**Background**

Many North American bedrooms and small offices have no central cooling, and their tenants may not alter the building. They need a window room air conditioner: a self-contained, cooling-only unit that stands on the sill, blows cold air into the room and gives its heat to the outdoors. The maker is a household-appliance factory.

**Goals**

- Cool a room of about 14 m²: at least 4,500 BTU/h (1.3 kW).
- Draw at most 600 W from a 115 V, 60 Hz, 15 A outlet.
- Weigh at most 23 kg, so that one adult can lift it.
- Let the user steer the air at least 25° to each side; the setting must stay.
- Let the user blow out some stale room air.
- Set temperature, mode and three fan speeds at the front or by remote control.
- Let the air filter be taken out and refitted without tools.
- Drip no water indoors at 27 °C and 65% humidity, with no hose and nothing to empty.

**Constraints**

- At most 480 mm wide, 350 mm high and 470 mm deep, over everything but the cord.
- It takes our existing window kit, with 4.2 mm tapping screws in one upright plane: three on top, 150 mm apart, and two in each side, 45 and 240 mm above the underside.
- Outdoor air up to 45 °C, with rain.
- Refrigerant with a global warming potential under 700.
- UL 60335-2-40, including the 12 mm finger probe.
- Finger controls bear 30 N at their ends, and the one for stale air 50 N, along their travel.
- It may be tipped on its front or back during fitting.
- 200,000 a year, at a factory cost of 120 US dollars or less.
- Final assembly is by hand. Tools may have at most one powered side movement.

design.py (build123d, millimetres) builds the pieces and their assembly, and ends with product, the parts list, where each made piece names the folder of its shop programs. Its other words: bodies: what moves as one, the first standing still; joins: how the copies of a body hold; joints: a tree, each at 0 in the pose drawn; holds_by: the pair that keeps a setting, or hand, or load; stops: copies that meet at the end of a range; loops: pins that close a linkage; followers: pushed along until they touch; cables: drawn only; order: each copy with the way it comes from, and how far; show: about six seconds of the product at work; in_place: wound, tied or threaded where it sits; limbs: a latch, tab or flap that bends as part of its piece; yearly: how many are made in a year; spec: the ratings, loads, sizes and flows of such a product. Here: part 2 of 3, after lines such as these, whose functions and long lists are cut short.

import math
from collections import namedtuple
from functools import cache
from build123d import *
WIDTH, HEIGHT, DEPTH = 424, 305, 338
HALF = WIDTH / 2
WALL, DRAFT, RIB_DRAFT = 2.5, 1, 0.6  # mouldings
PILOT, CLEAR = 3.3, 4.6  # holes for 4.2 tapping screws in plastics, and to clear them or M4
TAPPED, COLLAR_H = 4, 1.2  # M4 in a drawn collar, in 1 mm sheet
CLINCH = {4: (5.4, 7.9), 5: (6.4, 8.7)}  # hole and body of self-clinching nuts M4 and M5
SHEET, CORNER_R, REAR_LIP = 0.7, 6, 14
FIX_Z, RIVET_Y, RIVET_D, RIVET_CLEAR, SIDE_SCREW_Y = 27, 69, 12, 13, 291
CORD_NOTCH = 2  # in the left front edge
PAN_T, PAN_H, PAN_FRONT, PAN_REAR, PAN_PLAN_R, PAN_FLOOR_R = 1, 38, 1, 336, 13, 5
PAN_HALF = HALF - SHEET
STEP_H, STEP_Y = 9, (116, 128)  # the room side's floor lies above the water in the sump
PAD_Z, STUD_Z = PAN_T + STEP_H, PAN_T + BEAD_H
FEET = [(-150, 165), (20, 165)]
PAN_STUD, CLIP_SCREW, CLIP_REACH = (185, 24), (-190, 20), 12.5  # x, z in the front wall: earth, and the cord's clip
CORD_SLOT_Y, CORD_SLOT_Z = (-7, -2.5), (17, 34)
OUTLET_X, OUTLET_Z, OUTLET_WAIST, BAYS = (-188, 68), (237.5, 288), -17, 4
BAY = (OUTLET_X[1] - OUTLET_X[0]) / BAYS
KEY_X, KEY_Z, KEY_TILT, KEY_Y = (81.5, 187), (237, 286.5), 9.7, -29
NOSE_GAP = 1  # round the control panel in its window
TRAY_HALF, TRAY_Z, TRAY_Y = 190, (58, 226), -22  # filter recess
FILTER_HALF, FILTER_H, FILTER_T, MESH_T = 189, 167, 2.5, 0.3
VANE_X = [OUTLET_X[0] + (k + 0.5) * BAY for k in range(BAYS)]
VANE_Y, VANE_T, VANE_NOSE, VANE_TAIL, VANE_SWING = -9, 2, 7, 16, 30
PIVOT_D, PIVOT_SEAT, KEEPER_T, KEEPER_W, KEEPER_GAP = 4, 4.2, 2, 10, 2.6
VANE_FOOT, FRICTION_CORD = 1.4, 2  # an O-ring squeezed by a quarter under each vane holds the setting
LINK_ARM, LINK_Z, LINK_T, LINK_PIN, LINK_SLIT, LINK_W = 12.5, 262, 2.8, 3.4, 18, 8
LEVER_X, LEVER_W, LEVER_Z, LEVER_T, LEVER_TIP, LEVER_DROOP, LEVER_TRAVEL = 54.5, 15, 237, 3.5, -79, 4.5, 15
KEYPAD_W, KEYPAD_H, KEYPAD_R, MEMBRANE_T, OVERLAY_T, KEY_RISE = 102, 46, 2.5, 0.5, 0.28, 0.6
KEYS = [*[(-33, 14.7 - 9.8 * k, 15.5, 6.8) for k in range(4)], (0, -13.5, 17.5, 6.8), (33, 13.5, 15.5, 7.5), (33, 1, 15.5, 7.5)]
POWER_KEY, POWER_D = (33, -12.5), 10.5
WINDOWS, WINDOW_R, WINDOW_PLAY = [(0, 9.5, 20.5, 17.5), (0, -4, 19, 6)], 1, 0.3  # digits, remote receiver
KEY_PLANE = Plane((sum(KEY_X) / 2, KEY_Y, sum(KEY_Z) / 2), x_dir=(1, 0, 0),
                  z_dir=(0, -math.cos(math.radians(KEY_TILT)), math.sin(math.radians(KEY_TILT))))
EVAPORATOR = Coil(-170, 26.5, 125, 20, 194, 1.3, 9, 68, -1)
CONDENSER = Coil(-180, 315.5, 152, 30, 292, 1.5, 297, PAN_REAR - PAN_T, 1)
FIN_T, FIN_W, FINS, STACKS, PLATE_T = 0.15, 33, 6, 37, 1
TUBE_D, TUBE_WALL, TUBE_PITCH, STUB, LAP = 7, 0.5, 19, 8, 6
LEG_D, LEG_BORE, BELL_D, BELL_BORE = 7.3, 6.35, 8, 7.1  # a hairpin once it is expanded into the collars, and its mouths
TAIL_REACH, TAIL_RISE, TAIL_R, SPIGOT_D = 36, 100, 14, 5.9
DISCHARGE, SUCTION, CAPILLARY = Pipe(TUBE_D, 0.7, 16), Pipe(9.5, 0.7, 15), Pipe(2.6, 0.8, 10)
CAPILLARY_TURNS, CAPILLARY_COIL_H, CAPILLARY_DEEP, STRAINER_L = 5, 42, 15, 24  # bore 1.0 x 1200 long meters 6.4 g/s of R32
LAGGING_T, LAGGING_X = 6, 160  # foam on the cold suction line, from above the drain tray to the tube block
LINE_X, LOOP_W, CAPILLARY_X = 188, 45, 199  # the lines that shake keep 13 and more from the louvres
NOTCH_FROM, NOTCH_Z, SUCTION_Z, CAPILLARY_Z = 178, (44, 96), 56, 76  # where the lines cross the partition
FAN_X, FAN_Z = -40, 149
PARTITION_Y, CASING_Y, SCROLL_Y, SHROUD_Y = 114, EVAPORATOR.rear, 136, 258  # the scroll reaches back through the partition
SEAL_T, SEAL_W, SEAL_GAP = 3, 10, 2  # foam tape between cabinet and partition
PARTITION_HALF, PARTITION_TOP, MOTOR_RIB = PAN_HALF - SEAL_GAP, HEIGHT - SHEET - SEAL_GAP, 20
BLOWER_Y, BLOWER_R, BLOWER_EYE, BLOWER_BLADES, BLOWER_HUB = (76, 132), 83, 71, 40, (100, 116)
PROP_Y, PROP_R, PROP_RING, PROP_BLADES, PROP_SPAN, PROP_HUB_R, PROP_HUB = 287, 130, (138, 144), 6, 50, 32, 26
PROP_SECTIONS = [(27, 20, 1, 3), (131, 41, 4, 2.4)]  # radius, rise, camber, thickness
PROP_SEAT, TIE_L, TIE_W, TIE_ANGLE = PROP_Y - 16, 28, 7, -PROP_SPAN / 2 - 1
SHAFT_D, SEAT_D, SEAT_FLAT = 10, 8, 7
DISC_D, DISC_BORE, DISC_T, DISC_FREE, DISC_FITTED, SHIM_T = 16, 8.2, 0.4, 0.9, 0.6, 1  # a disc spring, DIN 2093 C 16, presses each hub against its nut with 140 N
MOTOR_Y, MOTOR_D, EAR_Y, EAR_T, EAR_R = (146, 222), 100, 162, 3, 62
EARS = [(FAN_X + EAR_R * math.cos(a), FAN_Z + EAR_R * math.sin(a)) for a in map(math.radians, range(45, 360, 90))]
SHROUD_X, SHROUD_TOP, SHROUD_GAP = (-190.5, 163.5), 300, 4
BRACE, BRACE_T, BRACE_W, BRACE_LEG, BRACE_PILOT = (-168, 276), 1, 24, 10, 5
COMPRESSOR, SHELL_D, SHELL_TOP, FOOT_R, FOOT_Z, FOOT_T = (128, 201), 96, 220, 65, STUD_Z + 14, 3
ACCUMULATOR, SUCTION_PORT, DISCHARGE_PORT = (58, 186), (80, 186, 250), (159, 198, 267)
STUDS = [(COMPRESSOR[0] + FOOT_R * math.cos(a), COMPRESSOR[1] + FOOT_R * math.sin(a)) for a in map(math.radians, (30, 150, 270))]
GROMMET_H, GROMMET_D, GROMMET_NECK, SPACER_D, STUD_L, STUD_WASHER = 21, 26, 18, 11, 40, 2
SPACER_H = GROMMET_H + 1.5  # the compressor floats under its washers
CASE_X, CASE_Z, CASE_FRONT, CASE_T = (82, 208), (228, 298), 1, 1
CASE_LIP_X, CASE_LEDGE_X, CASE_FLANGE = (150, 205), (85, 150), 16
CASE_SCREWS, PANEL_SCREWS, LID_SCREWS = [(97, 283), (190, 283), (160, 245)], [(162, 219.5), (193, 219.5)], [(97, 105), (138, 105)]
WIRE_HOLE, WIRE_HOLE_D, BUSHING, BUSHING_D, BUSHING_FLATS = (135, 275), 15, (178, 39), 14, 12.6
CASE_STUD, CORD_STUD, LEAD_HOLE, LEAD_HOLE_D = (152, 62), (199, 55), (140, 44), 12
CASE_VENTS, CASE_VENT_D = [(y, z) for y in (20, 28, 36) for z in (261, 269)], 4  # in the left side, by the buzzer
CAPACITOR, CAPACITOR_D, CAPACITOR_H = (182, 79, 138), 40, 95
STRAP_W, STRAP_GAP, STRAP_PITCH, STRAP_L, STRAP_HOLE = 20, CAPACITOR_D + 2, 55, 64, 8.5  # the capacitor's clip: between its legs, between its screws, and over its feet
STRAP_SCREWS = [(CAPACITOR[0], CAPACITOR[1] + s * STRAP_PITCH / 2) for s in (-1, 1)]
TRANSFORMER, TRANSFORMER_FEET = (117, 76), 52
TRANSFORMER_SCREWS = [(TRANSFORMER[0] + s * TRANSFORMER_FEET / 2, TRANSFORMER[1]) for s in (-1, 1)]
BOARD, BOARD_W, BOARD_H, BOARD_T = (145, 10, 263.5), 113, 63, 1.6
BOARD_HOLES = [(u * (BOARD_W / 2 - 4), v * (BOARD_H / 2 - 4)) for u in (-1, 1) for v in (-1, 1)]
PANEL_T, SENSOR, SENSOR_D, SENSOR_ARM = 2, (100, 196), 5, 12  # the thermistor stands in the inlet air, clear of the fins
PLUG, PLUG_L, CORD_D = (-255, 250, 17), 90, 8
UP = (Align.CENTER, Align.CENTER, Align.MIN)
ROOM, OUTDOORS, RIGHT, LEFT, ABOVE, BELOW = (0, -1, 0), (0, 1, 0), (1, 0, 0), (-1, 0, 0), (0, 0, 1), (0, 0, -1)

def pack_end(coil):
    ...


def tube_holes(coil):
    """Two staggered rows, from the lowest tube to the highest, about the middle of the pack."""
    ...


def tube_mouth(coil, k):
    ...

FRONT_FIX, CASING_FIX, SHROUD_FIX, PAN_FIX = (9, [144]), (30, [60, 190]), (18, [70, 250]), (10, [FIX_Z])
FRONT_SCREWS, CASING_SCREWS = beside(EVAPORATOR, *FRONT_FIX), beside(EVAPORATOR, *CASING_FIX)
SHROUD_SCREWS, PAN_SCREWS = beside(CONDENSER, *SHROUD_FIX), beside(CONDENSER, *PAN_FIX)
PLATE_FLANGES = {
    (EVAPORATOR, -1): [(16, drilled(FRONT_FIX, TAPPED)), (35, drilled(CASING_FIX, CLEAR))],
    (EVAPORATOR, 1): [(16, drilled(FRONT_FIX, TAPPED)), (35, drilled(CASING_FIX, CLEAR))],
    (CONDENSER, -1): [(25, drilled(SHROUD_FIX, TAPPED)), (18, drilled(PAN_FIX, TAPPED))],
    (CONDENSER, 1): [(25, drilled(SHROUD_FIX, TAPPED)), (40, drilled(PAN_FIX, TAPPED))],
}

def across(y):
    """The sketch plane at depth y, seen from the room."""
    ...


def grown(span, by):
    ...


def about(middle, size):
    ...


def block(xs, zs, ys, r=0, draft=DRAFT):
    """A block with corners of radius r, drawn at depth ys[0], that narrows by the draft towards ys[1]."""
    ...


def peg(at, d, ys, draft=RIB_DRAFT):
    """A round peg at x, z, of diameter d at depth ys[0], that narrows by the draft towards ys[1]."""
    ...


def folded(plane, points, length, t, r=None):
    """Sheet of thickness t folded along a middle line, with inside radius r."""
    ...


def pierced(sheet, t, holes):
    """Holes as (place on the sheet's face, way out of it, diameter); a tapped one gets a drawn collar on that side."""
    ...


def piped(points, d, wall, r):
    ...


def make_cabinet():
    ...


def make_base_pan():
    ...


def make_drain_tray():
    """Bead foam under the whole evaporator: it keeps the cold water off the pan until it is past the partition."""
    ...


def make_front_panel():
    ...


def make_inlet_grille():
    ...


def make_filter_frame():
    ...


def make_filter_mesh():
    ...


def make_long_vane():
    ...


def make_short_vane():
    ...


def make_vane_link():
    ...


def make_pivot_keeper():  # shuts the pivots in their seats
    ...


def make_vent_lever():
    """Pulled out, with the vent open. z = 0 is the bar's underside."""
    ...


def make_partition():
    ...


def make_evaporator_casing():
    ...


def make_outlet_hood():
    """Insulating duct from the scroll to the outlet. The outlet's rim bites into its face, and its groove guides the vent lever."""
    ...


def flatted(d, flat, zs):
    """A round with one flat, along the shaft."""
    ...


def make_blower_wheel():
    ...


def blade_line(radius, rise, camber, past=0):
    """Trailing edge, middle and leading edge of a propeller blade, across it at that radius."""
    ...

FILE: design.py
def make_propeller():
    with BuildPart() as blade:
        for radius, rise, camber, t in PROP_SECTIONS:
            with BuildSketch(Plane.YZ.offset(radius)):
                with BuildLine():
                    sides = [ThreePointArc(*[(u, z + s) for u, z in blade_line(radius, rise, camber)]) for s in (-t / 2, t / 2 - 0.1)]
                    for end in 0, 1:
                        Line(sides[0] @ end, sides[1] @ end)
                make_face()
        loft(ruled=True)
        Cylinder(PROP_R, PROP_Y, align=UP, mode=Mode.INTERSECT)
    with BuildPart() as fan:
        with BuildSketch(Plane.XY.offset(PROP_Y)):  # slinger ring, tied to each trailing tip
            Circle(PROP_RING[1])
            Circle(PROP_RING[0], mode=Mode.SUBTRACT)
            with PolarLocations(PROP_R - 4, PROP_BLADES, start_angle=TIE_ANGLE):
                Rectangle(TIE_L, TIE_W)
        extrude(amount=-3)
        with Locations((0, 0, PROP_Y - PROP_HUB)):
            Cone(PROP_HUB_R + 0.25, PROP_HUB_R, PROP_HUB, align=UP)
        with PolarLocations(0, PROP_BLADES):
            add(blade.part)
        with Locations((0, 0, PROP_Y - PROP_HUB)):
            Cone(PROP_HUB_R - 2, PROP_HUB_R - 2.4, PROP_HUB - WALL, align=UP, mode=Mode.SUBTRACT)
        with Locations((0, 0, PROP_SEAT)):
            Cone(6.8, 7, PROP_Y - PROP_SEAT, align=UP)
        add(flatted(SEAT_D + 0.1, SEAT_FLAT + 0.1, (PROP_SEAT, PROP_Y)), mode=Mode.SUBTRACT)
    return fan.part


SHROUD_T, SHROUD_THROAT = 2, 10


def shroud_room():
    return block(grown(SHROUD_X, -SHROUD_T), (-30, SHROUD_TOP - SHROUD_T), (CONDENSER.front, SHROUD_Y + SHROUD_T), 4)


def make_shroud():
    y, rear = SHROUD_Y, CONDENSER.front
    with BuildPart() as shroud:
        add(block(SHROUD_X, (-20, SHROUD_TOP), (rear, y), 6))
        with BuildSketch(across(rear)):
            with Locations([(sum(SHROUD_X) / 2, z) for z in SHROUD_FIX[1]]):
                RectangleRounded(SHROUD_X[1] - SHROUD_X[0] + 30, 40, 3)
            with Locations(SHROUD_SCREWS):
                Circle(CLEAR / 2, mode=Mode.SUBTRACT)
        extrude(amount=WALL)  # screw ears
        add(shroud_room(), mode=Mode.SUBTRACT)
        add(block((-HALF, HALF), (-40, PAN_T + 0.45), (y, rear), 0, RIB_DRAFT), mode=Mode.SUBTRACT)  # stands in the pan
        add(block((FAN_X + 65, HALF), (-40, STUD_Z + 0.6), (y, rear), 0, RIB_DRAFT), mode=Mode.SUBTRACT)  # clears the beads, and lets the condensate pass
        add(peg((FAN_X, FAN_Z), 2 * (PROP_R + SHROUD_GAP + SHROUD_T), (y, y - SHROUD_THROAT), DRAFT))
        add(peg((FAN_X, FAN_Z), 2 * (PROP_R + SHROUD_GAP), (y + SHROUD_T, y - SHROUD_THROAT), DRAFT), mode=Mode.SUBTRACT)
        with BuildSketch(across(y + SHROUD_T)):
            with Locations(BRACE):
                Circle(CLEAR / 2)
        extrude(amount=SHROUD_T, mode=Mode.SUBTRACT)
    return shroud.part


BRACE_SPAN = SHROUD_Y - SCROLL_Y - WALL


def make_brace():
    """Ties the shroud to the partition; z = 0 is the line of its screws."""
    a, b = BRACE_T / 2, BRACE_SPAN - BRACE_T / 2
    sheet = folded(Plane.YZ.offset(-BRACE_W / 2), [(a, -BRACE_LEG), (a, BRACE_LEG), (b, BRACE_LEG), (b, -BRACE_LEG)], BRACE_W, BRACE_T)
    return pierced(sheet, BRACE_T, [((0, BRACE_T, 0), OUTDOORS, TAPPED), ((0, BRACE_SPAN - BRACE_T, 0), ROOM, TAPPED),
                                    ((0, BRACE_SPAN / 2, BRACE_LEG), ABOVE, BRACE_PILOT)])


# ---------------------------------------------------------------- refrigerant circuit

def make_fins(coil):
    """One of the stacks that make up a fin pack. Each fin's drawn collars reach the next fin and set the pitch, so all four sides are open."""
    with BuildPart() as stack:
        with Locations([(0, 0, k * coil.pitch) for k in range(FINS)]):
            Box(FIN_W, coil.height, FIN_T, align=UP)
        with Locations(tube_holes(coil)):
            Cylinder(LEG_D / 2 + FIN_T, FINS * coil.pitch, align=UP)
            Cylinder(LEG_D / 2, FINS * coil.pitch, align=UP, mode=Mode.SUBTRACT)
    return stack.part


def make_evaporator_fins():
    return make_fins(EVAPORATOR)


def make_condenser_fins():
    return make_fins(CONDENSER)


def make_end_plate(coil, side):
    """Lies like a fin, with its flanges towards +z on the right (side 1) and -z on the left."""
    (front_w, _), (rear_w, _) = PLATE_FLANGES[coil, side]
    front, rear, web = coil.front - coil.y + PLATE_T / 2, coil.rear - coil.y - PLATE_T / 2, side * PLATE_T / 2
    sheet = folded(Plane.XZ.offset(-coil.height / 2), [(front, side * front_w), (front, web), (rear, web), (rear, side * rear_w)], coil.height, PLATE_T)
    holes = [((u, v, 0), ABOVE, LEG_D) for u, v in tube_holes(coil)]
    for x, inward, (_, some) in zip((front, rear), (1, -1), PLATE_FLANGES[coil, side]):
        holes += [((x + inward * PLATE_T / 2, z - coil.z, side * reach), (inward, 0, 0), d) for reach, z, d in some]
    return pierced(sheet, PLATE_T, holes)


def make_evaporator_left_plate():
    return make_end_plate(EVAPORATOR, -1)


def make_evaporator_right_plate():
    return make_end_plate(EVAPORATOR, 1)


def make_condenser_left_plate():
    return make_end_plate(CONDENSER, -1)


def make_condenser_right_plate():
    return make_end_plate(CONDENSER, 1)


def u_tube(leg):
    """Both mouths lie on z = 0, and the bend below."""
    r = TUBE_PITCH / 2
    with BuildPart() as tube:
        with BuildLine(Plane.XZ) as path:
            Line((-r, 0), (-r, -leg))
            ThreePointArc((-r, -leg), (0, -leg - r), (r, -leg))
            Line((r, -leg), (r, 0))
        with BuildSketch():
            with Locations((-r, 0)):
                Circle(TUBE_D / 2)
                Circle(TUBE_D / 2 - TUBE_WALL, mode=Mode.SUBTRACT)
        sweep(path=path.wire())
    return tube.part


def hairpin_leg(coil):
    return pack_end(coil) - coil.x + 2 * PLATE_T + STUB + 2


def make_hairpin(coil):
    """As it is after lacing: its legs are expanded tight into collars and end plates, and its mouths belled."""
    depths = 0, LAP, LAP + 1.5, hairpin_leg(coil) - 1.5, hairpin_leg(coil) - 0.5
    outside, inside = (BELL_D, BELL_D, LEG_D, LEG_D, TUBE_D), (BELL_BORE, BELL_BORE, LEG_BORE, LEG_BORE, TUBE_D - 2 * TUBE_WALL)
    with BuildPart() as leg:
        with BuildSketch(Plane.XZ):
            Polygon(*[(d / 2, -z) for d, z in [*zip(inside, depths), *zip(outside[::-1], depths[::-1])]], align=None)
        revolve(axis=Axis.Z)
    with BuildPart() as hairpin:
        add(Pos(0, 0, -depths[-1]) * u_tube(0.5))
        with GridLocations(TUBE_PITCH, 0, 2, 1):
            add(leg.part)
    return hairpin.part


def make_evaporator_hairpin():
    return make_hairpin(EVAPORATOR)


def make_condenser_hairpin():
    return make_hairpin(CONDENSER)


BEND_LEG = LAP + 2


def make_return_bend():  # seats in the belled mouths
    return u_tube(BEND_LEG)


TAIL_PATH = [(-LAP, 0, 0), (TAIL_REACH, 0, 0), (TAIL_REACH, 0, TAIL_RISE)]


def make_coil_tail():
    """Brazed into a coil's lowest mouth on the bench; it brings the closing joint up into free air."""
    return piped(TAIL_PATH, TUBE_D, TUBE_WALL, TAIL_R)


def tail_mouth(coil):
    return tube_mouth(coil, 0) + TAIL_PATH[-1]


SLEEVE_L, SLEEVE_BORE = 12, CAPILLARY.d + 0.1


def line_paths():
    """Corner points of the three lines. Discharge and suction hang in loops and slide on from the right; the capillary drops in from above."""
    lap, x, d, s = Vector(LAP, 0, 0), LINE_X, Vector(DISCHARGE_PORT), Vector(SUCTION_PORT)
    hot, cold = tube_mouth(CONDENSER, -1), tube_mouth(EVAPORATOR, -1)
    liquid, feed = tail_mouth(CONDENSER) + (0, 0, STRAINER_L - 2 * LAP), tail_mouth(EVAPORATOR) + (0, 0, SLEEVE_L - LAP - CAPILLARY_DEEP)
    discharge = [d - lap, (x, d.Y, d.Z), (x, d.Y, 110), (x, 270, 110), (x, 270, hot.Z), (x, hot.Y, hot.Z), hot - lap]
    loop = [(x, SUCTION_Z), (x, 225), (x - LOOP_W, 225), (x - LOOP_W, 65), (x - 2 * LOOP_W, 65), (x - 2 * LOOP_W, s.Z)]
    suction = [cold - lap, (x, cold.Y, cold.Z), (x, cold.Y, SUCTION_Z), *[(u, PARTITION_Y + 25, z) for u, z in loop], (x - 2 * LOOP_W, s.Y, s.Z), s - lap]
    corners, last, top = [(286, CAPILLARY_Z), (250, CAPILLARY_Z), (250, CAPILLARY_Z - CAPILLARY_COIL_H), (286, CAPILLARY_Z - CAPILLARY_COIL_H)], 4 * CAPILLARY_TURNS, 155
    turns = [(CAPILLARY_X - 0.8 * (last - k), *corners[k % 4]) for k in range(last + 1)]
    capillary = [liquid, (liquid.X, liquid.Y, top), (*turns[0][:2], top), *turns,
                 (CAPILLARY_X, feed.Y, CAPILLARY_Z), (CAPILLARY_X, feed.Y, top), (feed.X, feed.Y, top), feed]
    return [[tuple(p) for p in path] for path in (discharge, suction, capillary)]


DISCHARGE_PATH, SUCTION_PATH, CAPILLARY_PATH = line_paths()


def make_discharge_tube():
    return piped(DISCHARGE_PATH, *DISCHARGE)


def make_suction_tube():
    return piped(SUCTION_PATH, *SUCTION)


def make_capillary():
    return piped(CAPILLARY_PATH, *CAPILLARY)


def make_capillary_sleeve():  # takes the place of a swaged tube end
    with BuildPart() as sleeve:
        Cylinder(SPIGOT_D / 2, SLEEVE_L, align=UP)
        Cylinder(SLEEVE_BORE / 2, SLEEVE_L, align=UP, mode=Mode.SUBTRACT)
    return sleeve.part


BLOCK_T, BLOCK_LIP, BLOCK_SLIT = 6, 2, 1.2
BLOCK_GROOVES = grown(NOTCH_Z, BLOCK_SLIT)

def make_tube_block():
    """Closes the partition's notch; its slits open to pass the lines, and the notch squeezes them shut."""
    with BuildPart() as seal:
        with BuildSketch():
            with Locations(((NOTCH_FROM + PARTITION_HALF) / 2, sum(NOTCH_Z) / 2)):
                RectangleRounded(PARTITION_HALF - NOTCH_FROM, BLOCK_GROOVES[1] - BLOCK_GROOVES[0] + 2 * BLOCK_LIP, 1)
            for x, z, d in (LINE_X, SUCTION_Z, SUCTION.d), (CAPILLARY_X, CAPILLARY_Z, CAPILLARY.d):
                with Locations((x, z)):
                    Circle(0.48 * d, mode=Mode.SUBTRACT)  # tight on the line
                    Rectangle(30, BLOCK_SLIT, align=(Align.MAX, Align.CENTER), mode=Mode.SUBTRACT)
        extrude(amount=BLOCK_T / 2, both=True)
        with Locations([(NOTCH_FROM, z + s * BLOCK_LIP, 0) for z, s in zip(BLOCK_GROOVES, (-1, 1))]):
            Box(2 * (PAN_HALF - NOTCH_FROM), 2 * BLOCK_LIP, WALL, mode=Mode.SUBTRACT)  # grooves for the partition's edges
    return seal.part


# ---------------------------------------------------------------- control box

CASE_FLOOR_Y = (CASE_FRONT + 2 * CASE_T, PARTITION_Y - 2 * CASE_T)
CASE_SIDE_Y, CASE_BACK_X = (CASE_FLOOR_Y[0], CASE_FLOOR_Y[1] - 1.5), grown(CASE_X, -3)
CASE_FLOOR_HOLES = [(CAPACITOR[:2], CAPACITOR_D + 2), (CASE_STUD, 4), (CORD_STUD, 4), (LEAD_HOLE, LEAD_HOLE_D)]
CASE_BACK_HOLES = [(WIRE_HOLE, WIRE_HOLE_D), *[(at, CLEAR) for at in CASE_SCREWS]]


def bushing_hole():
    """The strain relief bushing's standard hole, 14 x 12.6."""
    with BuildSketch() as hole:
        Circle(BUSHING_D / 2)
        Rectangle(2 * BUSHING_D, BUSHING_FLATS, mode=Mode.INTERSECT)
    return hole.sketch


def make_control_case():
    (left, right), (floor, top) = grown(CASE_X, -CASE_T / 2), grown(CASE_Z, -CASE_T / 2)
    front, back = CASE_FRONT + CASE_T / 2, PARTITION_Y - CASE_T / 2
    with BuildPart() as case:
        add(folded(across(CASE_SIDE_Y[1]), [(left, CASE_Z[1]), (left, floor), (right, floor), (right, CASE_Z[1])], CASE_SIDE_Y[1] - CASE_SIDE_Y[0], CASE_T))
        for xs, points in ((CASE_BACK_X, [(back - 8, floor), (back, floor), (back, CASE_Z[1] - 2 * CASE_T)]),
                           (CASE_LEDGE_X, [(back, top - 8), (back, top), (PARTITION_Y - CASE_FLANGE, top)]),
                           (CASE_LIP_X, [(front + 8, floor), (front, floor), (front, CASE_Z[0] - CASE_FLANGE)])):
            add(folded(Plane.YZ.offset(xs[0]), points, xs[1] - xs[0], CASE_T))
        with BuildSketch(Plane.XY.offset(CASE_Z[0])):
            for at, d in CASE_FLOOR_HOLES:
                with Locations(at):
                    Circle(d / 2)
            with Locations(BUSHING):
                add(bushing_hole())
        extrude(amount=CASE_T, mode=Mode.SUBTRACT)
        with BuildSketch(Plane.YZ.offset(CASE_X[0])):
            with Locations(CASE_VENTS):
                Circle(CASE_VENT_D / 2)
        extrude(amount=CASE_T, mode=Mode.SUBTRACT)
        add([peg(at, d, about(back, 2), 0) for at, d in CASE_BACK_HOLES], mode=Mode.SUBTRACT)
    return pierced(case.part, CASE_T, [*[((*at, CASE_Z[0]), BELOW, TAPPED) for at in TRANSFORMER_SCREWS], *[((*at, CASE_Z[1] - CASE_T), BELOW, TAPPED) for at in LID_SCREWS],
                                       *[((x, CASE_FRONT + CASE_T, z), OUTDOORS, TAPPED) for x, z in PANEL_SCREWS], *[((*at, CASE_Z[0] + CASE_T), ABOVE, TAPPED) for at in STRAP_SCREWS]])


def make_capacitor_clip():
    """A stirrup, screwed to the case on both sides of the capacitor. The can stands in it on its stud, and so is earthed."""
    (x, y, base), top = CAPACITOR, CASE_Z[0] - CASE_T / 2
    (front, rear), (a, b), low = about(y, STRAP_L), about(y, STRAP_GAP + CASE_T), base - CASE_T / 2
    points = [(front, top), (a, top), (a, low), (b, low), (b, top), (rear, top)]
    return pierced(folded(Plane.YZ.offset(x - STRAP_W / 2), points, STRAP_W, CASE_T), CASE_T,
                   [*[((*at, top), ABOVE, CLEAR) for at in STRAP_SCREWS], ((x, y, base), ABOVE, STRAP_HOLE)])


LID_X, LID_Y, LID_SKIRT = grown(CASE_X, SHEET + 0.2), (CASE_FLOOR_Y[0], PARTITION_Y - 0.2), 8


def make_control_lid():
    """z = 0 is its underside."""
    left, right = grown(LID_X, -SHEET / 2)
    with BuildPart() as lid:
        add(folded(across(LID_Y[1]), [(left, -LID_SKIRT), (left, SHEET / 2), (right, SHEET / 2), (right, -LID_SKIRT)], LID_Y[1] - LID_Y[0], SHEET))
        with Locations(LID_SCREWS):
            Cylinder(CLEAR / 2, 4 * SHEET, mode=Mode.SUBTRACT)
    return lid.part


def nose(inset):
    """The part of the control panel that reaches into the front panel's window."""
    with BuildPart() as body:
        add(block(grown(KEY_X, 0.3 - NOSE_GAP - inset), grown(KEY_Z, 0.3 - NOSE_GAP - inset), (CASE_FRONT, -45), 3.2 - inset, RIB_DRAFT))
        split(bisect_by=KEY_PLANE.offset(-inset), keep=Keep.BOTTOM)
    return body.part


TAIL_SLOT = (-47, 0)  # for the membrane's tail, in the keypad's plane


def make_control_panel():
    y = CASE_FRONT
    bosses = [(BOARD[0] + u, BOARD[2] + v) for u, v in BOARD_HOLES]
    with BuildPart() as panel:
        with BuildSketch(across(y)):
            low, lip = CASE_Z[0], CASE_Z[0] - CASE_FLANGE
            Polygon((CASE_X[0] - 2, low), (CASE_LIP_X[0], low), (CASE_LIP_X[0], lip), (CASE_X[1], lip), (CASE_X[1], CASE_Z[1]), (CASE_X[0] - 2, CASE_Z[1]), align=None)
            with Locations(PANEL_SCREWS):
                Circle(CLEAR / 2, mode=Mode.SUBTRACT)
            with Locations((SENSOR[0], (SENSOR[1] + low) / 2)):
                SlotCenterToCenter(low - SENSOR[1], SENSOR_ARM, rotation=90)  # arm for the thermistor
            with Locations(SENSOR):
                Circle(SENSOR_D / 2, mode=Mode.SUBTRACT)
        extrude(amount=PANEL_T)
        add(nose(0))
        add(nose(PANEL_T), mode=Mode.SUBTRACT)
        add([block(about(x, 1.6), grown(CASE_Z, -3), (y, CASE_SIDE_Y[0]), 0, 0) for x in grown(CASE_X, -0.8)])  # bear on the case's sides
        add([peg(at, 6.4, (y, BOARD[1])) for at in bosses])
        add([peg(at, 2.3, (y - 0.4, BOARD[1]), 0) for at in bosses], mode=Mode.SUBTRACT)
        with BuildSketch(KEY_PLANE.offset(1)):
            with Locations((0, 5.5)):
                Rectangle(22, 27.5)
            with Locations(TAIL_SLOT):
                Rectangle(2, 14)
        extrude(amount=PANEL_T + 2, dir=(0, 1, 0), mode=Mode.SUBTRACT)
    return panel.part


def keypad_sheet():
    with BuildSketch() as sheet:
        RectangleRounded(KEYPAD_W, KEYPAD_H, KEYPAD_R)
        for u, v, w, h in WINDOWS:
            with Locations((u, v)):
                RectangleRounded(w + WINDOW_PLAY, h + WINDOW_PLAY, WINDOW_R, mode=Mode.SUBTRACT)
    return sheet.sketch


def key_pads():
    """The keys, on z = 0, with walls at 45 degrees."""
    with BuildPart() as pads:
        with BuildSketch():
            for u, v, w, h in KEYS:
                with Locations((u, v)):
                    RectangleRounded(w + 2 * KEY_RISE, h + 2 * KEY_RISE, 1.2 + KEY_RISE)
            with Locations(POWER_KEY):
                Circle(POWER_D / 2 + KEY_RISE)
        extrude(amount=KEY_RISE, taper=45)
    return pads.part


def make_keypad_overlay():
    """Polyester film with a hollow pillow embossed over each of the membrane's domes."""
    with BuildPart() as overlay:
        extrude(keypad_sheet(), amount=OVERLAY_T)
        add(Pos(0, 0, OVERLAY_T) * key_pads())
        add(key_pads(), mode=Mode.SUBTRACT)
    return overlay.part


def make_main_board():
    with BuildPart() as board:
        with BuildSketch():
            Rectangle(BOARD_W, BOARD_H)
            with Locations(BOARD_HOLES):
                Circle(1.6, mode=Mode.SUBTRACT)
        extrude(amount=BOARD_T)
    return board.part


# ---------------------------------------------------------------- bought parts

def make_friction_ring():
    with BuildPart() as ring:
        Torus((PIVOT_D + FRICTION_CORD) / 2, FRICTION_CORD / 2)
    return ring.part


def make_membrane_switch():
    with BuildPart() as membrane:
        extrude(keypad_sheet(), amount=MEMBRANE_T)
        with Locations([(*key[:2], MEMBRANE_T) for key in [*KEYS, POWER_KEY]]):
            Cone(3, 1, KEY_RISE, align=UP)  # snap domes
    return membrane.part


DISPLAY_FACE = MEMBRANE_T + OVERLAY_T


def make_led_digits():
    u, v = WINDOWS[0][:2]
    with BuildPart() as digits:
        with BuildSketch(Plane.XY.offset(DISPLAY_FACE)):
            with Locations((u - 3.8, v), (u + 3.8, v)):
                with GridLocations(0, 4.4, 1, 3):
                    Rectangle(3.4, 0.8)
                with GridLocations(4.6, 4.4, 2, 2):
                    Rectangle(0.8, 3.4)
            with Locations((u, v)):
                with GridLocations(6.6, 13.8, 3, 2):
                    Circle(1)  # mode lamps
        extrude(amount=-0.5)
    return digits.part


def make_display():
    with BuildPart() as display:
        with Locations((0, 5.5, -PANEL_T - 6)):
            Box(28, 32, 6, align=UP)
        with BuildSketch(Plane.XY.offset(-PANEL_T)):
            for u, v, w, h in WINDOWS:
                with Locations((u, v)):
                    RectangleRounded(w, h, WINDOW_R)
        extrude(amount=PANEL_T + DISPLAY_FACE)
        add(make_led_digits(), mode=Mode.SUBTRACT)
    return display.part


TERMINALS = (COMPRESSOR[0], COMPRESSOR[1] + 22, SHELL_TOP + 14)


def make_compressor():
    (x, y), (ax, ay) = COMPRESSOR, ACCUMULATOR
    with BuildPart() as compressor:
        for at, d, z, top, r in ((x, y), SHELL_D, FOOT_Z - 6, SHELL_TOP, 14), ((ax, ay), 40, 95, SHELL_TOP, 12):
            with Locations((*at, z)):
                Cylinder(d / 2, top - z, align=UP)
            fillet(compressor.edges(Select.LAST).filter_by(GeomType.CIRCLE), r)
        with BuildSketch(Plane.XY.offset(FOOT_Z)):
            with Locations((x, y)):
                with PolarLocations(FOOT_R / 2, 3, start_angle=30):
                    SlotCenterToCenter(FOOT_R, GROMMET_D + 2)
            with Locations(STUDS):
                Circle(GROMMET_NECK / 2, mode=Mode.SUBTRACT)
        extrude(amount=FOOT_T)
        with Locations((*TERMINALS[:2], SHELL_TOP - 6)):
            Box(44, 30, 32, align=UP)  # cover over the terminals and the overload protector
        with Locations((ax - 11, ay, SHELL_TOP - 4)):
            Cylinder(3, 44, align=UP)  # charging tube, pinched and brazed shut once the circuit is filled
        add(piped([(ax, ay, 97), (ax, ay, 62), ((ax + x) / 2, (ay + y) / 2, 62)], 12, 1, 16))
        add(piped([(ax, ay, SHELL_TOP - 2), (ax, ay, SUCTION_PORT[2]), SUCTION_PORT], SUCTION.d + 1.5, 0.7, 14))
        add(piped([(x, DISCHARGE_PORT[1], SHELL_TOP - 2), (x, *DISCHARGE_PORT[1:]), DISCHARGE_PORT], DISCHARGE.d + 1.5, 0.7, 14))
    return compressor.part


def make_suction_lagging():  # opened at its slit and stuck shut round the line once that is brazed
    top, bottom = SUCTION_PATH[1:3]
    points = [(LAGGING_X, *top[1:]), top, bottom, (LINE_X, PARTITION_Y + (WALL - BLOCK_T) / 2, SUCTION_Z)]
    return piped(points, SUCTION.d + 2 * LAGGING_T, LAGGING_T, SUCTION.r)


def make_grommet():
    neck, head, bore, r = FOOT_Z - STUD_Z, FOOT_Z - STUD_Z + FOOT_T, SPACER_D / 2 + 1, GROMMET_NECK / 2
    with BuildPart() as grommet:
        with BuildSketch(Plane.XZ):
            Polygon((bore, 0), (GROMMET_D / 2 - 2, 0), (GROMMET_D / 2, 2), (GROMMET_D / 2, neck), (r, neck),
                    (r, head), (r + 2.5, head), (r - 0.5, GROMMET_H), (bore, GROMMET_H), align=None)
        revolve(axis=Axis.Z)
    return grommet.part


def make_ring(d, bore, height):  # spacers and washers
    with BuildPart() as ring:
        Cylinder(d / 2, height, align=UP)
        Cylinder(bore / 2, height, align=UP, mode=Mode.SUBTRACT)
    return ring.part


def make_clinch_nut(d):
    hole, body = CLINCH[d]
    with BuildPart() as nut:
        add(make_ring(body, d, 2))
        add(Pos(0, 0, -0.9) * make_ring(hole, d, 0.9))
    return nut.part


def make_earth_stud():  # self-clinching, M4 x 12
    with BuildPart() as stud:
        Cylinder(2, 12, align=UP)
    return stud.part


def make_lead_grommet():
    bore, flange = 8, 2
    with BuildPart() as grommet:
        with Locations((0, 0, flange / 2), (0, 0, -CASE_T - flange / 2)):
            Cylinder(LEAD_HOLE_D / 2 + flange, flange)
        fillet(grommet.edges(), 0.4 * flange)
        with Locations((0, 0, -CASE_T / 2)):
            Cylinder(LEAD_HOLE_D / 2, CASE_T)
            Cylinder(bore / 2, CASE_T + 2 * flange, mode=Mode.SUBTRACT)
        fillet([e for e in grommet.edges().filter_by(GeomType.CIRCLE) if abs(e.radius - bore / 2) < 0.01], 0.2 * flange)
    return grommet.part


CLIP_W, CLIP_T, CLIP_LINING, CLIP_END, CLIP_LEGS = 12, 0.8, 1.5, 18.5, 1.8  # P-clip 8 x 12
CLIP_AXIS = CORD_D / 2 + CLIP_LINING + CLIP_T


def make_cord_clip():
    loop, knee, leg = CLIP_AXIS - CLIP_T / 2, 1.5 + CLIP_T / 2, CLIP_LEGS - CLIP_T / 2
    fall = math.degrees(math.asin((CLIP_AXIS - leg - knee) / (loop + knee)))
    x = (loop + knee) * math.cos(math.radians(fall))
    with BuildPart() as band:
        with BuildLine(Plane.XZ) as path:
            Line((CLIP_END, CLIP_T / 2), (0, CLIP_T / 2))
            CenterArc((0, CLIP_AXIS), loop, -90, -270 - fall)
            CenterArc((x, leg + knee), knee, 180 - fall, 90 + fall)
            Line((x, leg), (CLIP_END, leg))
        with BuildSketch(Plane((CLIP_END, 0, CLIP_T / 2), x_dir=(0, 1, 0), z_dir=LEFT)):
            Rectangle(CLIP_W, CLIP_T)
        sweep(path=path.line)
        with Locations((CLIP_REACH, 0)):
            Cylinder(5.3 / 2, 10, mode=Mode.SUBTRACT)
        fillet(band.edges().filter_by(Axis.Z).group_by(Axis.X)[-1], 0.4 * CLIP_W)
    return band.part


def make_clip_lining():
    with BuildPart() as lining:
        with BuildSketch(Plane.YZ) as section:
            with Locations((0, CLIP_LINING / 2)):
                Rectangle(CLIP_W + 2.4, 2 * CLIP_T + CLIP_LINING)
            with Locations((0, CLIP_T / 2)):
                Rectangle(CLIP_W + 0.1, CLIP_T + 0.1, mode=Mode.SUBTRACT)
            with Locations((0, -0.5)):
                Rectangle(CLIP_W - 4, 1.2, mode=Mode.SUBTRACT)
        extrude(amount=4.7)
        revolve(section.sketch, axis=Axis((0, 0, CLIP_AXIS), (0, 1, 0)), revolution_arc=281)
        split(bisect_by=Plane.XY)
    return lining.part


def make_edge_guard():  # keeps the cord off the cabinet's edge
    with BuildPart() as guard:
        with Locations((0, 2.1)):
            Box(SHEET + 1.6, 5.8, 16)
        Box(SHEET, 5, 16, align=(Align.CENTER, Align.MIN, Align.CENTER), mode=Mode.SUBTRACT)
    return guard.part


def make_cabinet_seal():
    x, z = PAN_HALF - SEAL_T / 2, HEIGHT - SHEET - SEAL_T / 2
    return folded(across(PARTITION_Y + SEAL_W), [(-x, PAN_H + 1), (-x, z), (x, z), (x, PAN_H + 1)], SEAL_W, SEAL_T, CORNER_R - SEAL_T)


def make_stud():  # ISO 13918 PT M8 x 40
    with BuildPart() as stud:
        Cylinder(4.5, 1, align=UP)
        Cylinder(4, STUD_L, align=UP)
        chamfer(stud.edges().group_by(Axis.Z)[-1], 0.75)
    return stud.part


def make_flange_nut(d, flats, flange, height):  # DIN 6923
    with BuildPart() as nut:
        with BuildSketch():
            RegularPolygon(flats / 2, 6, major_radius=False)
        extrude(amount=height)
        Cylinder(flange / 2, 0.15 * d, align=UP)
        Cylinder(d / 2, height, align=UP, mode=Mode.SUBTRACT)
    return nut.part


def make_motor():
    front, rear = MOTOR_Y
    with BuildPart() as motor:
        with Locations((0, 0, front)):
            Cylinder(MOTOR_D / 2, rear - front, align=UP)
        fillet(motor.edges().filter_by(GeomType.CIRCLE), 8)
        with Locations((0, 0, front - 5)):
            Cylinder(15, rear - front + 10, align=UP)
        with BuildSketch(Plane.XY.offset(EAR_Y)):
            with PolarLocations(EAR_R - 10, 4, start_angle=45):
                SlotCenterToCenter(20, 16)
            with PolarLocations(EAR_R, 4, start_angle=45):
                Circle(CLEAR / 2, mode=Mode.SUBTRACT)
        extrude(amount=EAR_T)
        Cylinder(SHAFT_D / 2 + 0.04, 2 * DEPTH, mode=Mode.SUBTRACT)
    return motor.part


SHAFT_Y = (BLOWER_HUB[0] - 8, PROP_Y + 8)


def make_motor_shaft():
    with BuildPart() as shaft:
        for d, (a, b) in (6, SHAFT_Y), (SHAFT_D, grown((BLOWER_HUB[1], PROP_SEAT), -SHIM_T - DISC_FITTED)):
            with Locations((0, 0, a)):
                Cylinder(d / 2, b - a, align=UP)
        add(flatted(SEAT_D, SEAT_FLAT, (BLOWER_HUB[0], PROP_Y)))  # the nuts are tightened on the seats' steel ends, and the springs clamp the hubs
    return shaft.part


def make_hub_spring():  # unloaded, so it reaches into the shaft's shoulder by its preload
    with BuildPart() as disc:
        with BuildSketch(Plane.XZ):
            Polygon((DISC_D / 2, 0), (DISC_D / 2, DISC_T), (DISC_BORE / 2, DISC_FREE), (DISC_BORE / 2, DISC_FREE - DISC_T), align=None)
        revolve(axis=Axis.Z)
    return disc.part


CAPACITOR_TAGS = [(CAPACITOR[0] + 10 * math.cos(a), CAPACITOR[1] + 10 * math.sin(a), CAPACITOR[2] + CAPACITOR_H + 9) for a in map(math.radians, (270, 30, 150))]


def make_capacitor():
    with BuildPart() as can:
        Cylinder(CAPACITOR_D / 2, CAPACITOR_H, align=UP)
        with Locations((0, 0, -13)):
            Cylinder(4, 13, align=UP)
        with Locations((0, 0, CAPACITOR_H)):
            with PolarLocations(10, 3, start_angle=30):
                Box(3, 6.3, 9, align=UP)  # common, compressor and fan tags
    return can.part


def make_transformer():
    with BuildPart() as transformer:
        with BuildSketch():
            SlotCenterToCenter(TRANSFORMER_FEET, 12)
            with GridLocations(TRANSFORMER_FEET, 0, 2, 1):
                Circle(CLEAR / 2, mode=Mode.SUBTRACT)
        extrude(amount=1)
        Box(41, 17, 35, align=UP)
        with Locations((0, 0, 5)):
            Box(28, 32, 22, align=UP)
    return transformer.part


def make_strainer():
    with BuildPart() as strainer:
        with BuildSketch(Plane.XZ):
            Polygon((2.4, -LAP), (SPIGOT_D / 2, -LAP), (SPIGOT_D / 2, 0.5), (4.5, 2), (4.5, 16), (2, STRAINER_L - LAP), (2, STRAINER_L),
                    (SLEEVE_BORE / 2, STRAINER_L), (SLEEVE_BORE / 2, STRAINER_L - LAP - 0.4), (4, 15.7), (4, 2.3), (2.4, 0.7), align=None)
        revolve(axis=Axis.Z)
    return strainer.part

def make_snap_in(hole, panel, head, tall, bore, deep):
    """A round part with a head and a barb, for a hole in sheet whose face is z = 0."""
    r = hole / 2 - 0.05
    with BuildPart() as part:
        with BuildSketch(Plane.XZ):
            Polygon((bore / 2, tall), (bore / 2, -deep), (r - 0.5, -deep), (r + 0.4, -panel - 0.5), (r, -panel - 0.05), (r, 0), (head / 2, 0), (head / 2, tall), align=None)
        revolve(axis=Axis.Z)
        fillet(part.edges().group_by(Axis.Z)[-1].sort_by(SortBy.LENGTH)[-1], 0.6)
    return part.part


def make_cord_bushing():
    r, neck, head, tail = BUSHING_D / 2, 3.1, 7.2, 10.8
    with BuildPart() as bushing:
        with Locations((0, 0, -tail)):
            Cone(r - 0.9, r + 0.5, tail - neck, align=UP)
        with Locations((0, 0, -neck)):
            Cylinder(r - 0.1, neck, align=UP)
        Box(4 * r, BUSHING_FLATS - 0.2, 4 * tail, mode=Mode.INTERSECT)
        with BuildSketch():
            Circle(8.5)
            Rectangle(17, BUSHING_FLATS + 2.4, mode=Mode.INTERSECT)
        extrude(amount=head)
        fillet(bushing.faces().sort_by(Axis.Z)[-1].edges(), 0.8)
        for y, z, length in (0, -tail, tail + head), (0.5, -tail, 0.4 * tail), (-0.5, -0.35 * tail, 0.4 * tail), (0.5, 0.4 * head, 0.4 * tail):
            with Locations((0, y, z)):
                Cylinder(CORD_D / 2, length, align=UP, mode=Mode.SUBTRACT)  # the steps bend and grip the cord
        with Locations((0, 0, -tail)):
            Box(4 * r, 0.3, tail, align=UP, mode=Mode.SUBTRACT)
        Box(17, 0.3, head, align=(Align.MAX, Align.CENTER, Align.MIN), mode=Mode.SUBTRACT)  # the halves hinge at the head's other side
    return bushing.part


def make_push_rivet():
    head, deep = 15, 6.5
    with BuildPart() as rivet:
        add(make_snap_in(RIVET_D, SHEET + PAN_T, head, 2.5, 0, deep))
        with Locations((0, 0, -deep)):
            Cylinder(RIVET_D / 2 - 1.2, deep, align=UP, mode=Mode.SUBTRACT)
            with PolarLocations(0, 2, angular_range=180):
                Box(head, 1.5, deep - 0.5, align=UP, mode=Mode.SUBTRACT)
    return rivet.part


def make_screw(d, length, head, tall, pointed=False):
    """A screw with a cross recess; tapping screws are pointed."""
    point = 0.4 * d if pointed else 0.1 * d
    with BuildPart() as screw:
        with BuildSketch(Plane.XZ):
            with BuildLine():
                Polyline((0, tall), (0, -length), (d / 2 - point, -length), (d / 2, (2 if pointed else 1) * point - length), (d / 2, 0), (head / 2, 0), (head / 2, 0.3 * tall))
                TangentArc((0.2 * d, tall), (head / 2, 0.3 * tall), tangent=(1, 0))
                Line((0, tall), (0.2 * d, tall))
            make_face()
        revolve(axis=Axis.Z)
        with Locations((0, 0, tall)):
            with PolarLocations(0, 2, angular_range=180):
                Box(d, 0.22 * d, tall, mode=Mode.SUBTRACT)
    return screw.part


RING_T, WASHER_T, LUG_L = 0.75, 0.5, 12.2


def make_ring_terminal():
    with BuildPart() as terminal:
        with BuildSketch():
            Circle(4)
            Rectangle(8, 2.8, align=(Align.MIN, Align.CENTER))
            Circle(2.15, mode=Mode.SUBTRACT)
        extrude(amount=RING_T)
        with BuildSketch(Plane.YZ.offset(LUG_L - 6)):
            with Locations((0, 1.7)):
                Circle(1.65)
        extrude(amount=6)
    return terminal.part


def make_plug():  # NEMA 5-15P
    with BuildPart() as plug:
        for z, w, h in (0, 38, 34), (62, 38, 34), (70, 13, 11), (PLUG_L, 8, 8):
            with BuildSketch(Plane.XY.offset(z)):
                RectangleRounded(w, h, 0.25 * h)
        loft(ruled=True)
        with Locations((-6.35, 5.2, -17.5), (6.35, 5.2, -17.5)):
            Box(1.52, 6.35, 17.5, align=UP)
        with Locations((0, -6.69, -20.6)):
            Cylinder(4.75 / 2, 20.6, align=UP)
    return plug.part


# ---------------------------------------------------------------- places

def facing(at, way, x_dir=None):
    """The place at which a piece's z points this way."""
    return Plane(at, x_dir=x_dir, z_dir=way).location


def on_coil(coil, x):
    return facing((x, coil.y, coil.z), (1, 0, 0), (0, 1, 0))


def u_places(coil, first):
    """Hairpins join each tube from the lowest to the next; return bends, from the second, face them."""
    pairs = [(tube_mouth(coil, k), tube_mouth(coil, k + 1)) for k in range(first, coil.tubes - 1, 2)]
    return [facing((a + b) / 2 - Vector(LAP * first, 0, 0), (1 - 2 * first, 0, 0), b - a) for a, b in pairs]


SHAFT = facing((FAN_X, 0, FAN_Z), OUTDOORS, RIGHT)
HUB_BACKS = [facing((FAN_X, BLOWER_HUB[1], FAN_Z), OUTDOORS), facing((FAN_X, PROP_SEAT, FAN_Z), ROOM)]
FILTER = facing((0, TRAY_Y - MESH_T, sum(TRAY_Z) / 2), ROOM, RIGHT)
CASE_FLOOR, PROBE = CASE_Z[0] + CASE_T, (SENSOR[0], CASE_FRONT - PANEL_T, SENSOR[1])


# The earth studs, from the face that takes the lugs: the cord's own, the case's, with pan, motor and compressor, and the pan's
EARTHS = [facing((*CORD_STUD, CASE_FLOOR), ABOVE, ROOM), facing((*CASE_STUD, CASE_FLOOR), ABOVE, RIGHT),
          facing((PAN_STUD[0], PAN_FRONT + PAN_T, PAN_STUD[1]), OUTDOORS, ABOVE)]
LUGS_ON = (1, 3, 1)
LUGS = [stud * Pos(0, 0, WASHER_T + k * RING_T) * Rot(0, 0, 90 * k) for stud, count in zip(EARTHS, LUGS_ON) for k in range(count)]
CLIP = facing((CLIP_SCREW[0], PAN_FRONT, CLIP_SCREW[1]), ROOM, BELOW)


def screws_at(places, y, way):
    return [facing((x, y, z), way) for x, z in places]


if __name__ == "__main__":
    evaporator_fins, condenser_fins = make_evaporator_fins(), make_condenser_fins()
    evaporator_hairpin, condenser_hairpin, return_bend = make_evaporator_hairpin(), make_condenser_hairpin(), make_return_bend()
    long_vane, short_vane, link, ring = make_long_vane(), make_short_vane(), make_vane_link(), make_friction_ring()
    long_screw, board_screw = make_screw(4.2, 13, 8, 3.5, True), make_screw(2.9, 9.5, 5.5, 2.4, True)
    screw, cabinet_screw, clinch_nut, rivet = make_screw(4, 6, 8, 3.1), make_screw(4, 6, 11.5, 2.6), make_clinch_nut(4), make_push_rivet()
    stud, grommet, spacer, keeper = make_stud(), make_grommet(), make_ring(SPACER_D, 9.2, SPACER_H), make_pivot_keeper()
    tail, large_washer = make_coil_tail(), make_ring(24, 8.4, STUD_WASHER)
    nut_m8, nut_m6, nut_m4 = make_flange_nut(8, 13, 17.9, 8), make_flange_nut(6, 10, 14.2, 6), make_flange_nut(4, 7, 10, 4.6)
    hub_spring, hub_shim = make_hub_spring(), make_ring(DISC_D, DISC_BORE, SHIM_T)
    earth_stud, washer, terminal = make_earth_stud(), make_ring(8, 4.3, WASHER_T), make_ring_terminal()
    assembly = Compound(children=[
        Location() * make_base_pan(),  # Base pan-1
        Location() * make_drain_tray(),  # Drain tray-1
        Location() * make_cabinet(),  # Cabinet-1
        Location() * make_cabinet_seal(),  # Cabinet seal-1
        Pos(SHEET / 2 - HALF, CORD_NOTCH, sum(CORD_SLOT_Z) / 2) * make_edge_guard(),  # Edge guard-1
        Location() * make_front_panel(),  # Front panel-1
        Location() * make_inlet_grille(),  # Inlet grille-1
        FILTER * make_filter_frame(),  # Filter frame-1
        FILTER * make_filter_mesh(),  # Filter mesh-1
        *[Pos(x, VANE_Y, OUTLET_Z[0]) * long_vane for x in VANE_X[::2]],  # Long vane
        *[Pos(x, VANE_Y, OUTLET_Z[0]) * short_vane for x in VANE_X[1::2]],  # Short vane
        *[Pos(x + BAY / 2, VANE_Y + LINK_ARM, LINK_Z) * link for x in VANE_X[::2]],  # Vane link
        *[Pos(x, VANE_Y, OUTLET_Z[0] + 0.65) * ring for x in VANE_X[::2] + VANE_X[1::2]],  # Friction ring
        *[facing((sum(OUTLET_X) / 2, VANE_Y, z), way, RIGHT) * keeper for z, way in zip(grown(OUTLET_Z, KEEPER_GAP), (BELOW, ABOVE))],  # Pivot keeper
        Pos(LEVER_X, 0, LEVER_Z) * make_vent_lever(),  # Vent lever-1
        Location() * make_partition(),  # Partition-1
        Location() * make_evaporator_casing(),  # Evaporator casing-1
        Location() * make_outlet_hood(),  # Outlet hood-1
        Location() * make_shroud(),  # Shroud-1
        Pos(BRACE[0], SCROLL_Y + WALL, BRACE[1]) * make_brace(),  # Brace-1
        SHAFT * make_motor(),  # Fan motor-1
        SHAFT * make_motor_shaft(),  # Motor shaft-1
        SHAFT * make_blower_wheel(),  # Blower wheel-1
        SHAFT * make_propeller(),  # Propeller-1
        facing((FAN_X, BLOWER_HUB[0], FAN_Z), ROOM) * nut_m6,  # Blower nut-1
        facing((FAN_X, PROP_Y, FAN_Z), OUTDOORS) * nut_m6,  # Propeller nut-1
        *[place * hub_shim for place in HUB_BACKS],  # Hub shim
        *[place * Pos(0, 0, SHIM_T) * hub_spring for place in HUB_BACKS],  # Hub spring
        *[on_coil(EVAPORATOR, EVAPORATOR.x + k * FINS * EVAPORATOR.pitch) * evaporator_fins for k in range(STACKS)],  # Evaporator fins
        *[on_coil(CONDENSER, CONDENSER.x + k * FINS * CONDENSER.pitch) * condenser_fins for k in range(STACKS)],  # Condenser fins
        on_coil(EVAPORATOR, EVAPORATOR.x) * make_evaporator_left_plate(),  # Evaporator left plate-1
        on_coil(EVAPORATOR, pack_end(EVAPORATOR)) * make_evaporator_right_plate(),  # Evaporator right plate-1
        on_coil(CONDENSER, CONDENSER.x) * make_condenser_left_plate(),  # Condenser left plate-1
        on_coil(CONDENSER, pack_end(CONDENSER)) * make_condenser_right_plate(),  # Condenser right plate-1
        *[place * evaporator_hairpin for place in u_places(EVAPORATOR, 0)],  # Evaporator hairpin
        *[place * condenser_hairpin for place in u_places(CONDENSER, 0)],  # Condenser hairpin
        *[place * return_bend for place in u_places(EVAPORATOR, 1) + u_places(CONDENSER, 1)],  # Return bend
        *[Pos(tube_mouth(coil, 0)) * tail for coil in (EVAPORATOR, CONDENSER)],  # Coil tail
        Pos(tail_mouth(CONDENSER)) * make_strainer(),  # Strainer-1
        Pos(tail_mouth(EVAPORATOR) - Vector(0, 0, LAP)) * make_capillary_sleeve(),  # Capillary sleeve-1
        Location() * make_capillary(),  # Capillary-1
        Location() * make_suction_tube(),  # Suction tube-1
        Location() * make_suction_lagging(),  # Suction lagging-1
        Location() * make_discharge_tube(),  # Discharge tube-1
        across(PARTITION_Y + WALL / 2).location * make_tube_block(),  # Tube block-1
        Location() * make_compressor(),  # Compressor-1
        *[Pos(*at, STUD_Z) * stud for at in STUDS],  # Stud
        *[Pos(*at, STUD_Z) * grommet for at in STUDS],  # Grommet
        *[Pos(*at, STUD_Z) * spacer for at in STUDS],  # Spacer
        *[Pos(*at, STUD_Z + SPACER_H) * large_washer for at in STUDS],  # Compressor washer
        *[Pos(*at, STUD_Z + SPACER_H + STUD_WASHER) * nut_m8 for at in STUDS],  # Compressor nut
        Location() * make_control_case(),  # Control case-1
        Pos(0, 0, CASE_Z[1]) * make_control_lid(),  # Control lid-1
        Location() * make_control_panel(),  # Control panel-1
        KEY_PLANE.location * make_membrane_switch(),  # Membrane switch-1
        KEY_PLANE.offset(MEMBRANE_T).location * make_keypad_overlay(),  # Keypad overlay-1
        KEY_PLANE.location * make_display(),  # Display-1
        KEY_PLANE.location * make_led_digits(),  # LED digits-1
        facing(BOARD, OUTDOORS, RIGHT) * make_main_board(),  # Main board-1
        Pos(CAPACITOR) * make_capacitor(),  # Capacitor-1
        facing(Vector(CAPACITOR) - Vector(0, 0, CASE_T), BELOW) * nut_m8,  # Capacitor nut-1
        Location() * make_capacitor_clip(),  # Capacitor clip-1
        *[facing((*at, CASE_Z[0] - CASE_T), BELOW) * screw for at in STRAP_SCREWS],  # Capacitor screw
        Pos(*TRANSFORMER, CASE_FLOOR) * make_transformer(),  # Transformer-1
        facing(PROBE, ROOM) * make_snap_in(SENSOR_D, PANEL_T, 7, 12, 0, 4.5),  # Thermistor-1
        facing((*BUSHING, CASE_Z[0]), BELOW, RIGHT) * make_cord_bushing(),  # Cord bushing-1
        Pos(*LEAD_HOLE, CASE_FLOOR) * make_lead_grommet(),  # Lead grommet-1
        CLIP * Pos(-CLIP_REACH, 0) * make_cord_clip(),  # Cord clip-1
        CLIP * Pos(-CLIP_REACH, 0) * make_clip_lining(),  # Clip lining-1
        CLIP * Pos(0, 0, CLIP_LEGS) * make_screw(5, 6, 9.5, 3.7),  # Clip screw-1
        CLIP * Pos(0, 0, -PAN_T) * Rot(180, 0, 0) * make_clinch_nut(5),  # Clip nut-1
        facing(PLUG, ROOM, RIGHT) * make_plug(),  # Mains plug-1
        *[place * Pos(0, 0, -t) * earth_stud for place, t in zip(EARTHS, (CASE_T, CASE_T, PAN_T))],  # Earth stud
        *[place * washer for place in EARTHS],  # Earth washer
        *[place * terminal for place in LUGS],  # Earth terminal
        *[place * Pos(0, 0, WASHER_T + count * RING_T) * nut_m4 for place, count in zip(EARTHS, LUGS_ON)],  # Earth nut
        *[facing((*at, STEP_H), BELOW) * clinch_nut for at in FEET],  # Foot nut
        *[facing((s * (PAN_HALF - PAN_T), SIDE_SCREW_Y, FIX_Z), (-s, 0, 0)) * clinch_nut for s in (1, -1)],  # Cabinet nut
        *[place * long_screw for place in screws_at(EARS, EAR_Y + EAR_T, OUTDOORS)],  # Motor screw
        *[place * long_screw for place in screws_at(CASING_SCREWS, CASING_Y - PLATE_T, ROOM)],  # Evaporator screw
        *[place * long_screw for place in screws_at(CASE_SCREWS, PARTITION_Y - CASE_T, ROOM)],  # Case screw
        *[place * screw for place in screws_at([BRACE], SCROLL_Y, ROOM) + screws_at([BRACE], SHROUD_Y + SHROUD_T, OUTDOORS)],  # Brace screw
        *[place * screw for place in screws_at(SHROUD_SCREWS, CONDENSER.front - WALL, ROOM)],  # Shroud screw
        *[place * screw for place in screws_at(PAN_SCREWS, PAN_REAR, OUTDOORS)],  # Condenser screw
        *[Pos(*at, PAD_Z + 2.75) * screw for at in FEET],  # Foot screw
        *[Pos(*at, CASE_FLOOR + 1) * screw for at in TRANSFORMER_SCREWS],  # Transformer screw
        *[facing((BOARD[0] + u, BOARD[1] + BOARD_T, BOARD[2] + v), OUTDOORS) * board_screw for u, v in BOARD_HOLES],  # Board screw
        *[place * screw for place in screws_at(PANEL_SCREWS, CASE_FRONT - PANEL_T, ROOM)],  # Panel screw
        *[Pos(*at, CASE_Z[1] + SHEET) * screw for at in LID_SCREWS],  # Lid screw
        *[place * screw for place in screws_at(FRONT_SCREWS, EVAPORATOR.front - WALL, ROOM)],  # Front screw
        *[facing((s * HALF, SIDE_SCREW_Y, FIX_Z), (s, 0, 0)) * cabinet_screw for s in (1, -1)],  # Cabinet screw
        *[facing((s * HALF, RIVET_Y, FIX_Z), (s, 0, 0)) * rivet for s in (1, -1)],  # Push rivet
    ])


# ---------------------------------------------------------------- wiring

# The board's connectors: pin 1 about the board's middle, the step to the next pin, and the height at which a lead enters
CONNECTORS = {"mains": (40, -18.8, 0, 7.62, 13), "fan": (40, 6.4, 0, 7.62, 13), "primary": (51, -3.56, 0, 7.92, 17), "secondary": (-52, -18, 0, 2.5, 5),
              "sensor": (-52, 14, 0, 2.5, 5), "keypad": (-40, 22.5, 1, 0, 1), "display": (-21, 27, 2, 0, 4)}


def pin(connector, number):
    u, v, du, dv, height = CONNECTORS[connector]
    return BOARD[0] + u + du * (number - 1), BOARD[1] + BOARD_T + height, BOARD[2] + v + dv * (number - 1)


def cable(d, colour, *stations):
    return {"d": d, "finish": f"{colour} plastic", "through": [["frame", list(at), list(way)] for at, way in stations]}


def through_partition(k):
    """The k-th lead's place in the partition's collar."""
    x, z = WIRE_HOLE[0] + 4 * math.cos(k * math.tau / 10), WIRE_HOLE[1] + 4 * math.sin(k * math.tau / 10)
    return ((x, PARTITION_Y - 12, z), OUTDOORS), ((x, PARTITION_Y + 14, z), OUTDOORS)


def lug(k, way=1):
    """The mouth of the k-th earth terminal, and the way out of it (-1: into it)."""
    place = Plane(LUGS[k])
    return tuple(place.from_local_coords((LUG_L, 0, 1.7))), tuple(place.x_dir * way)
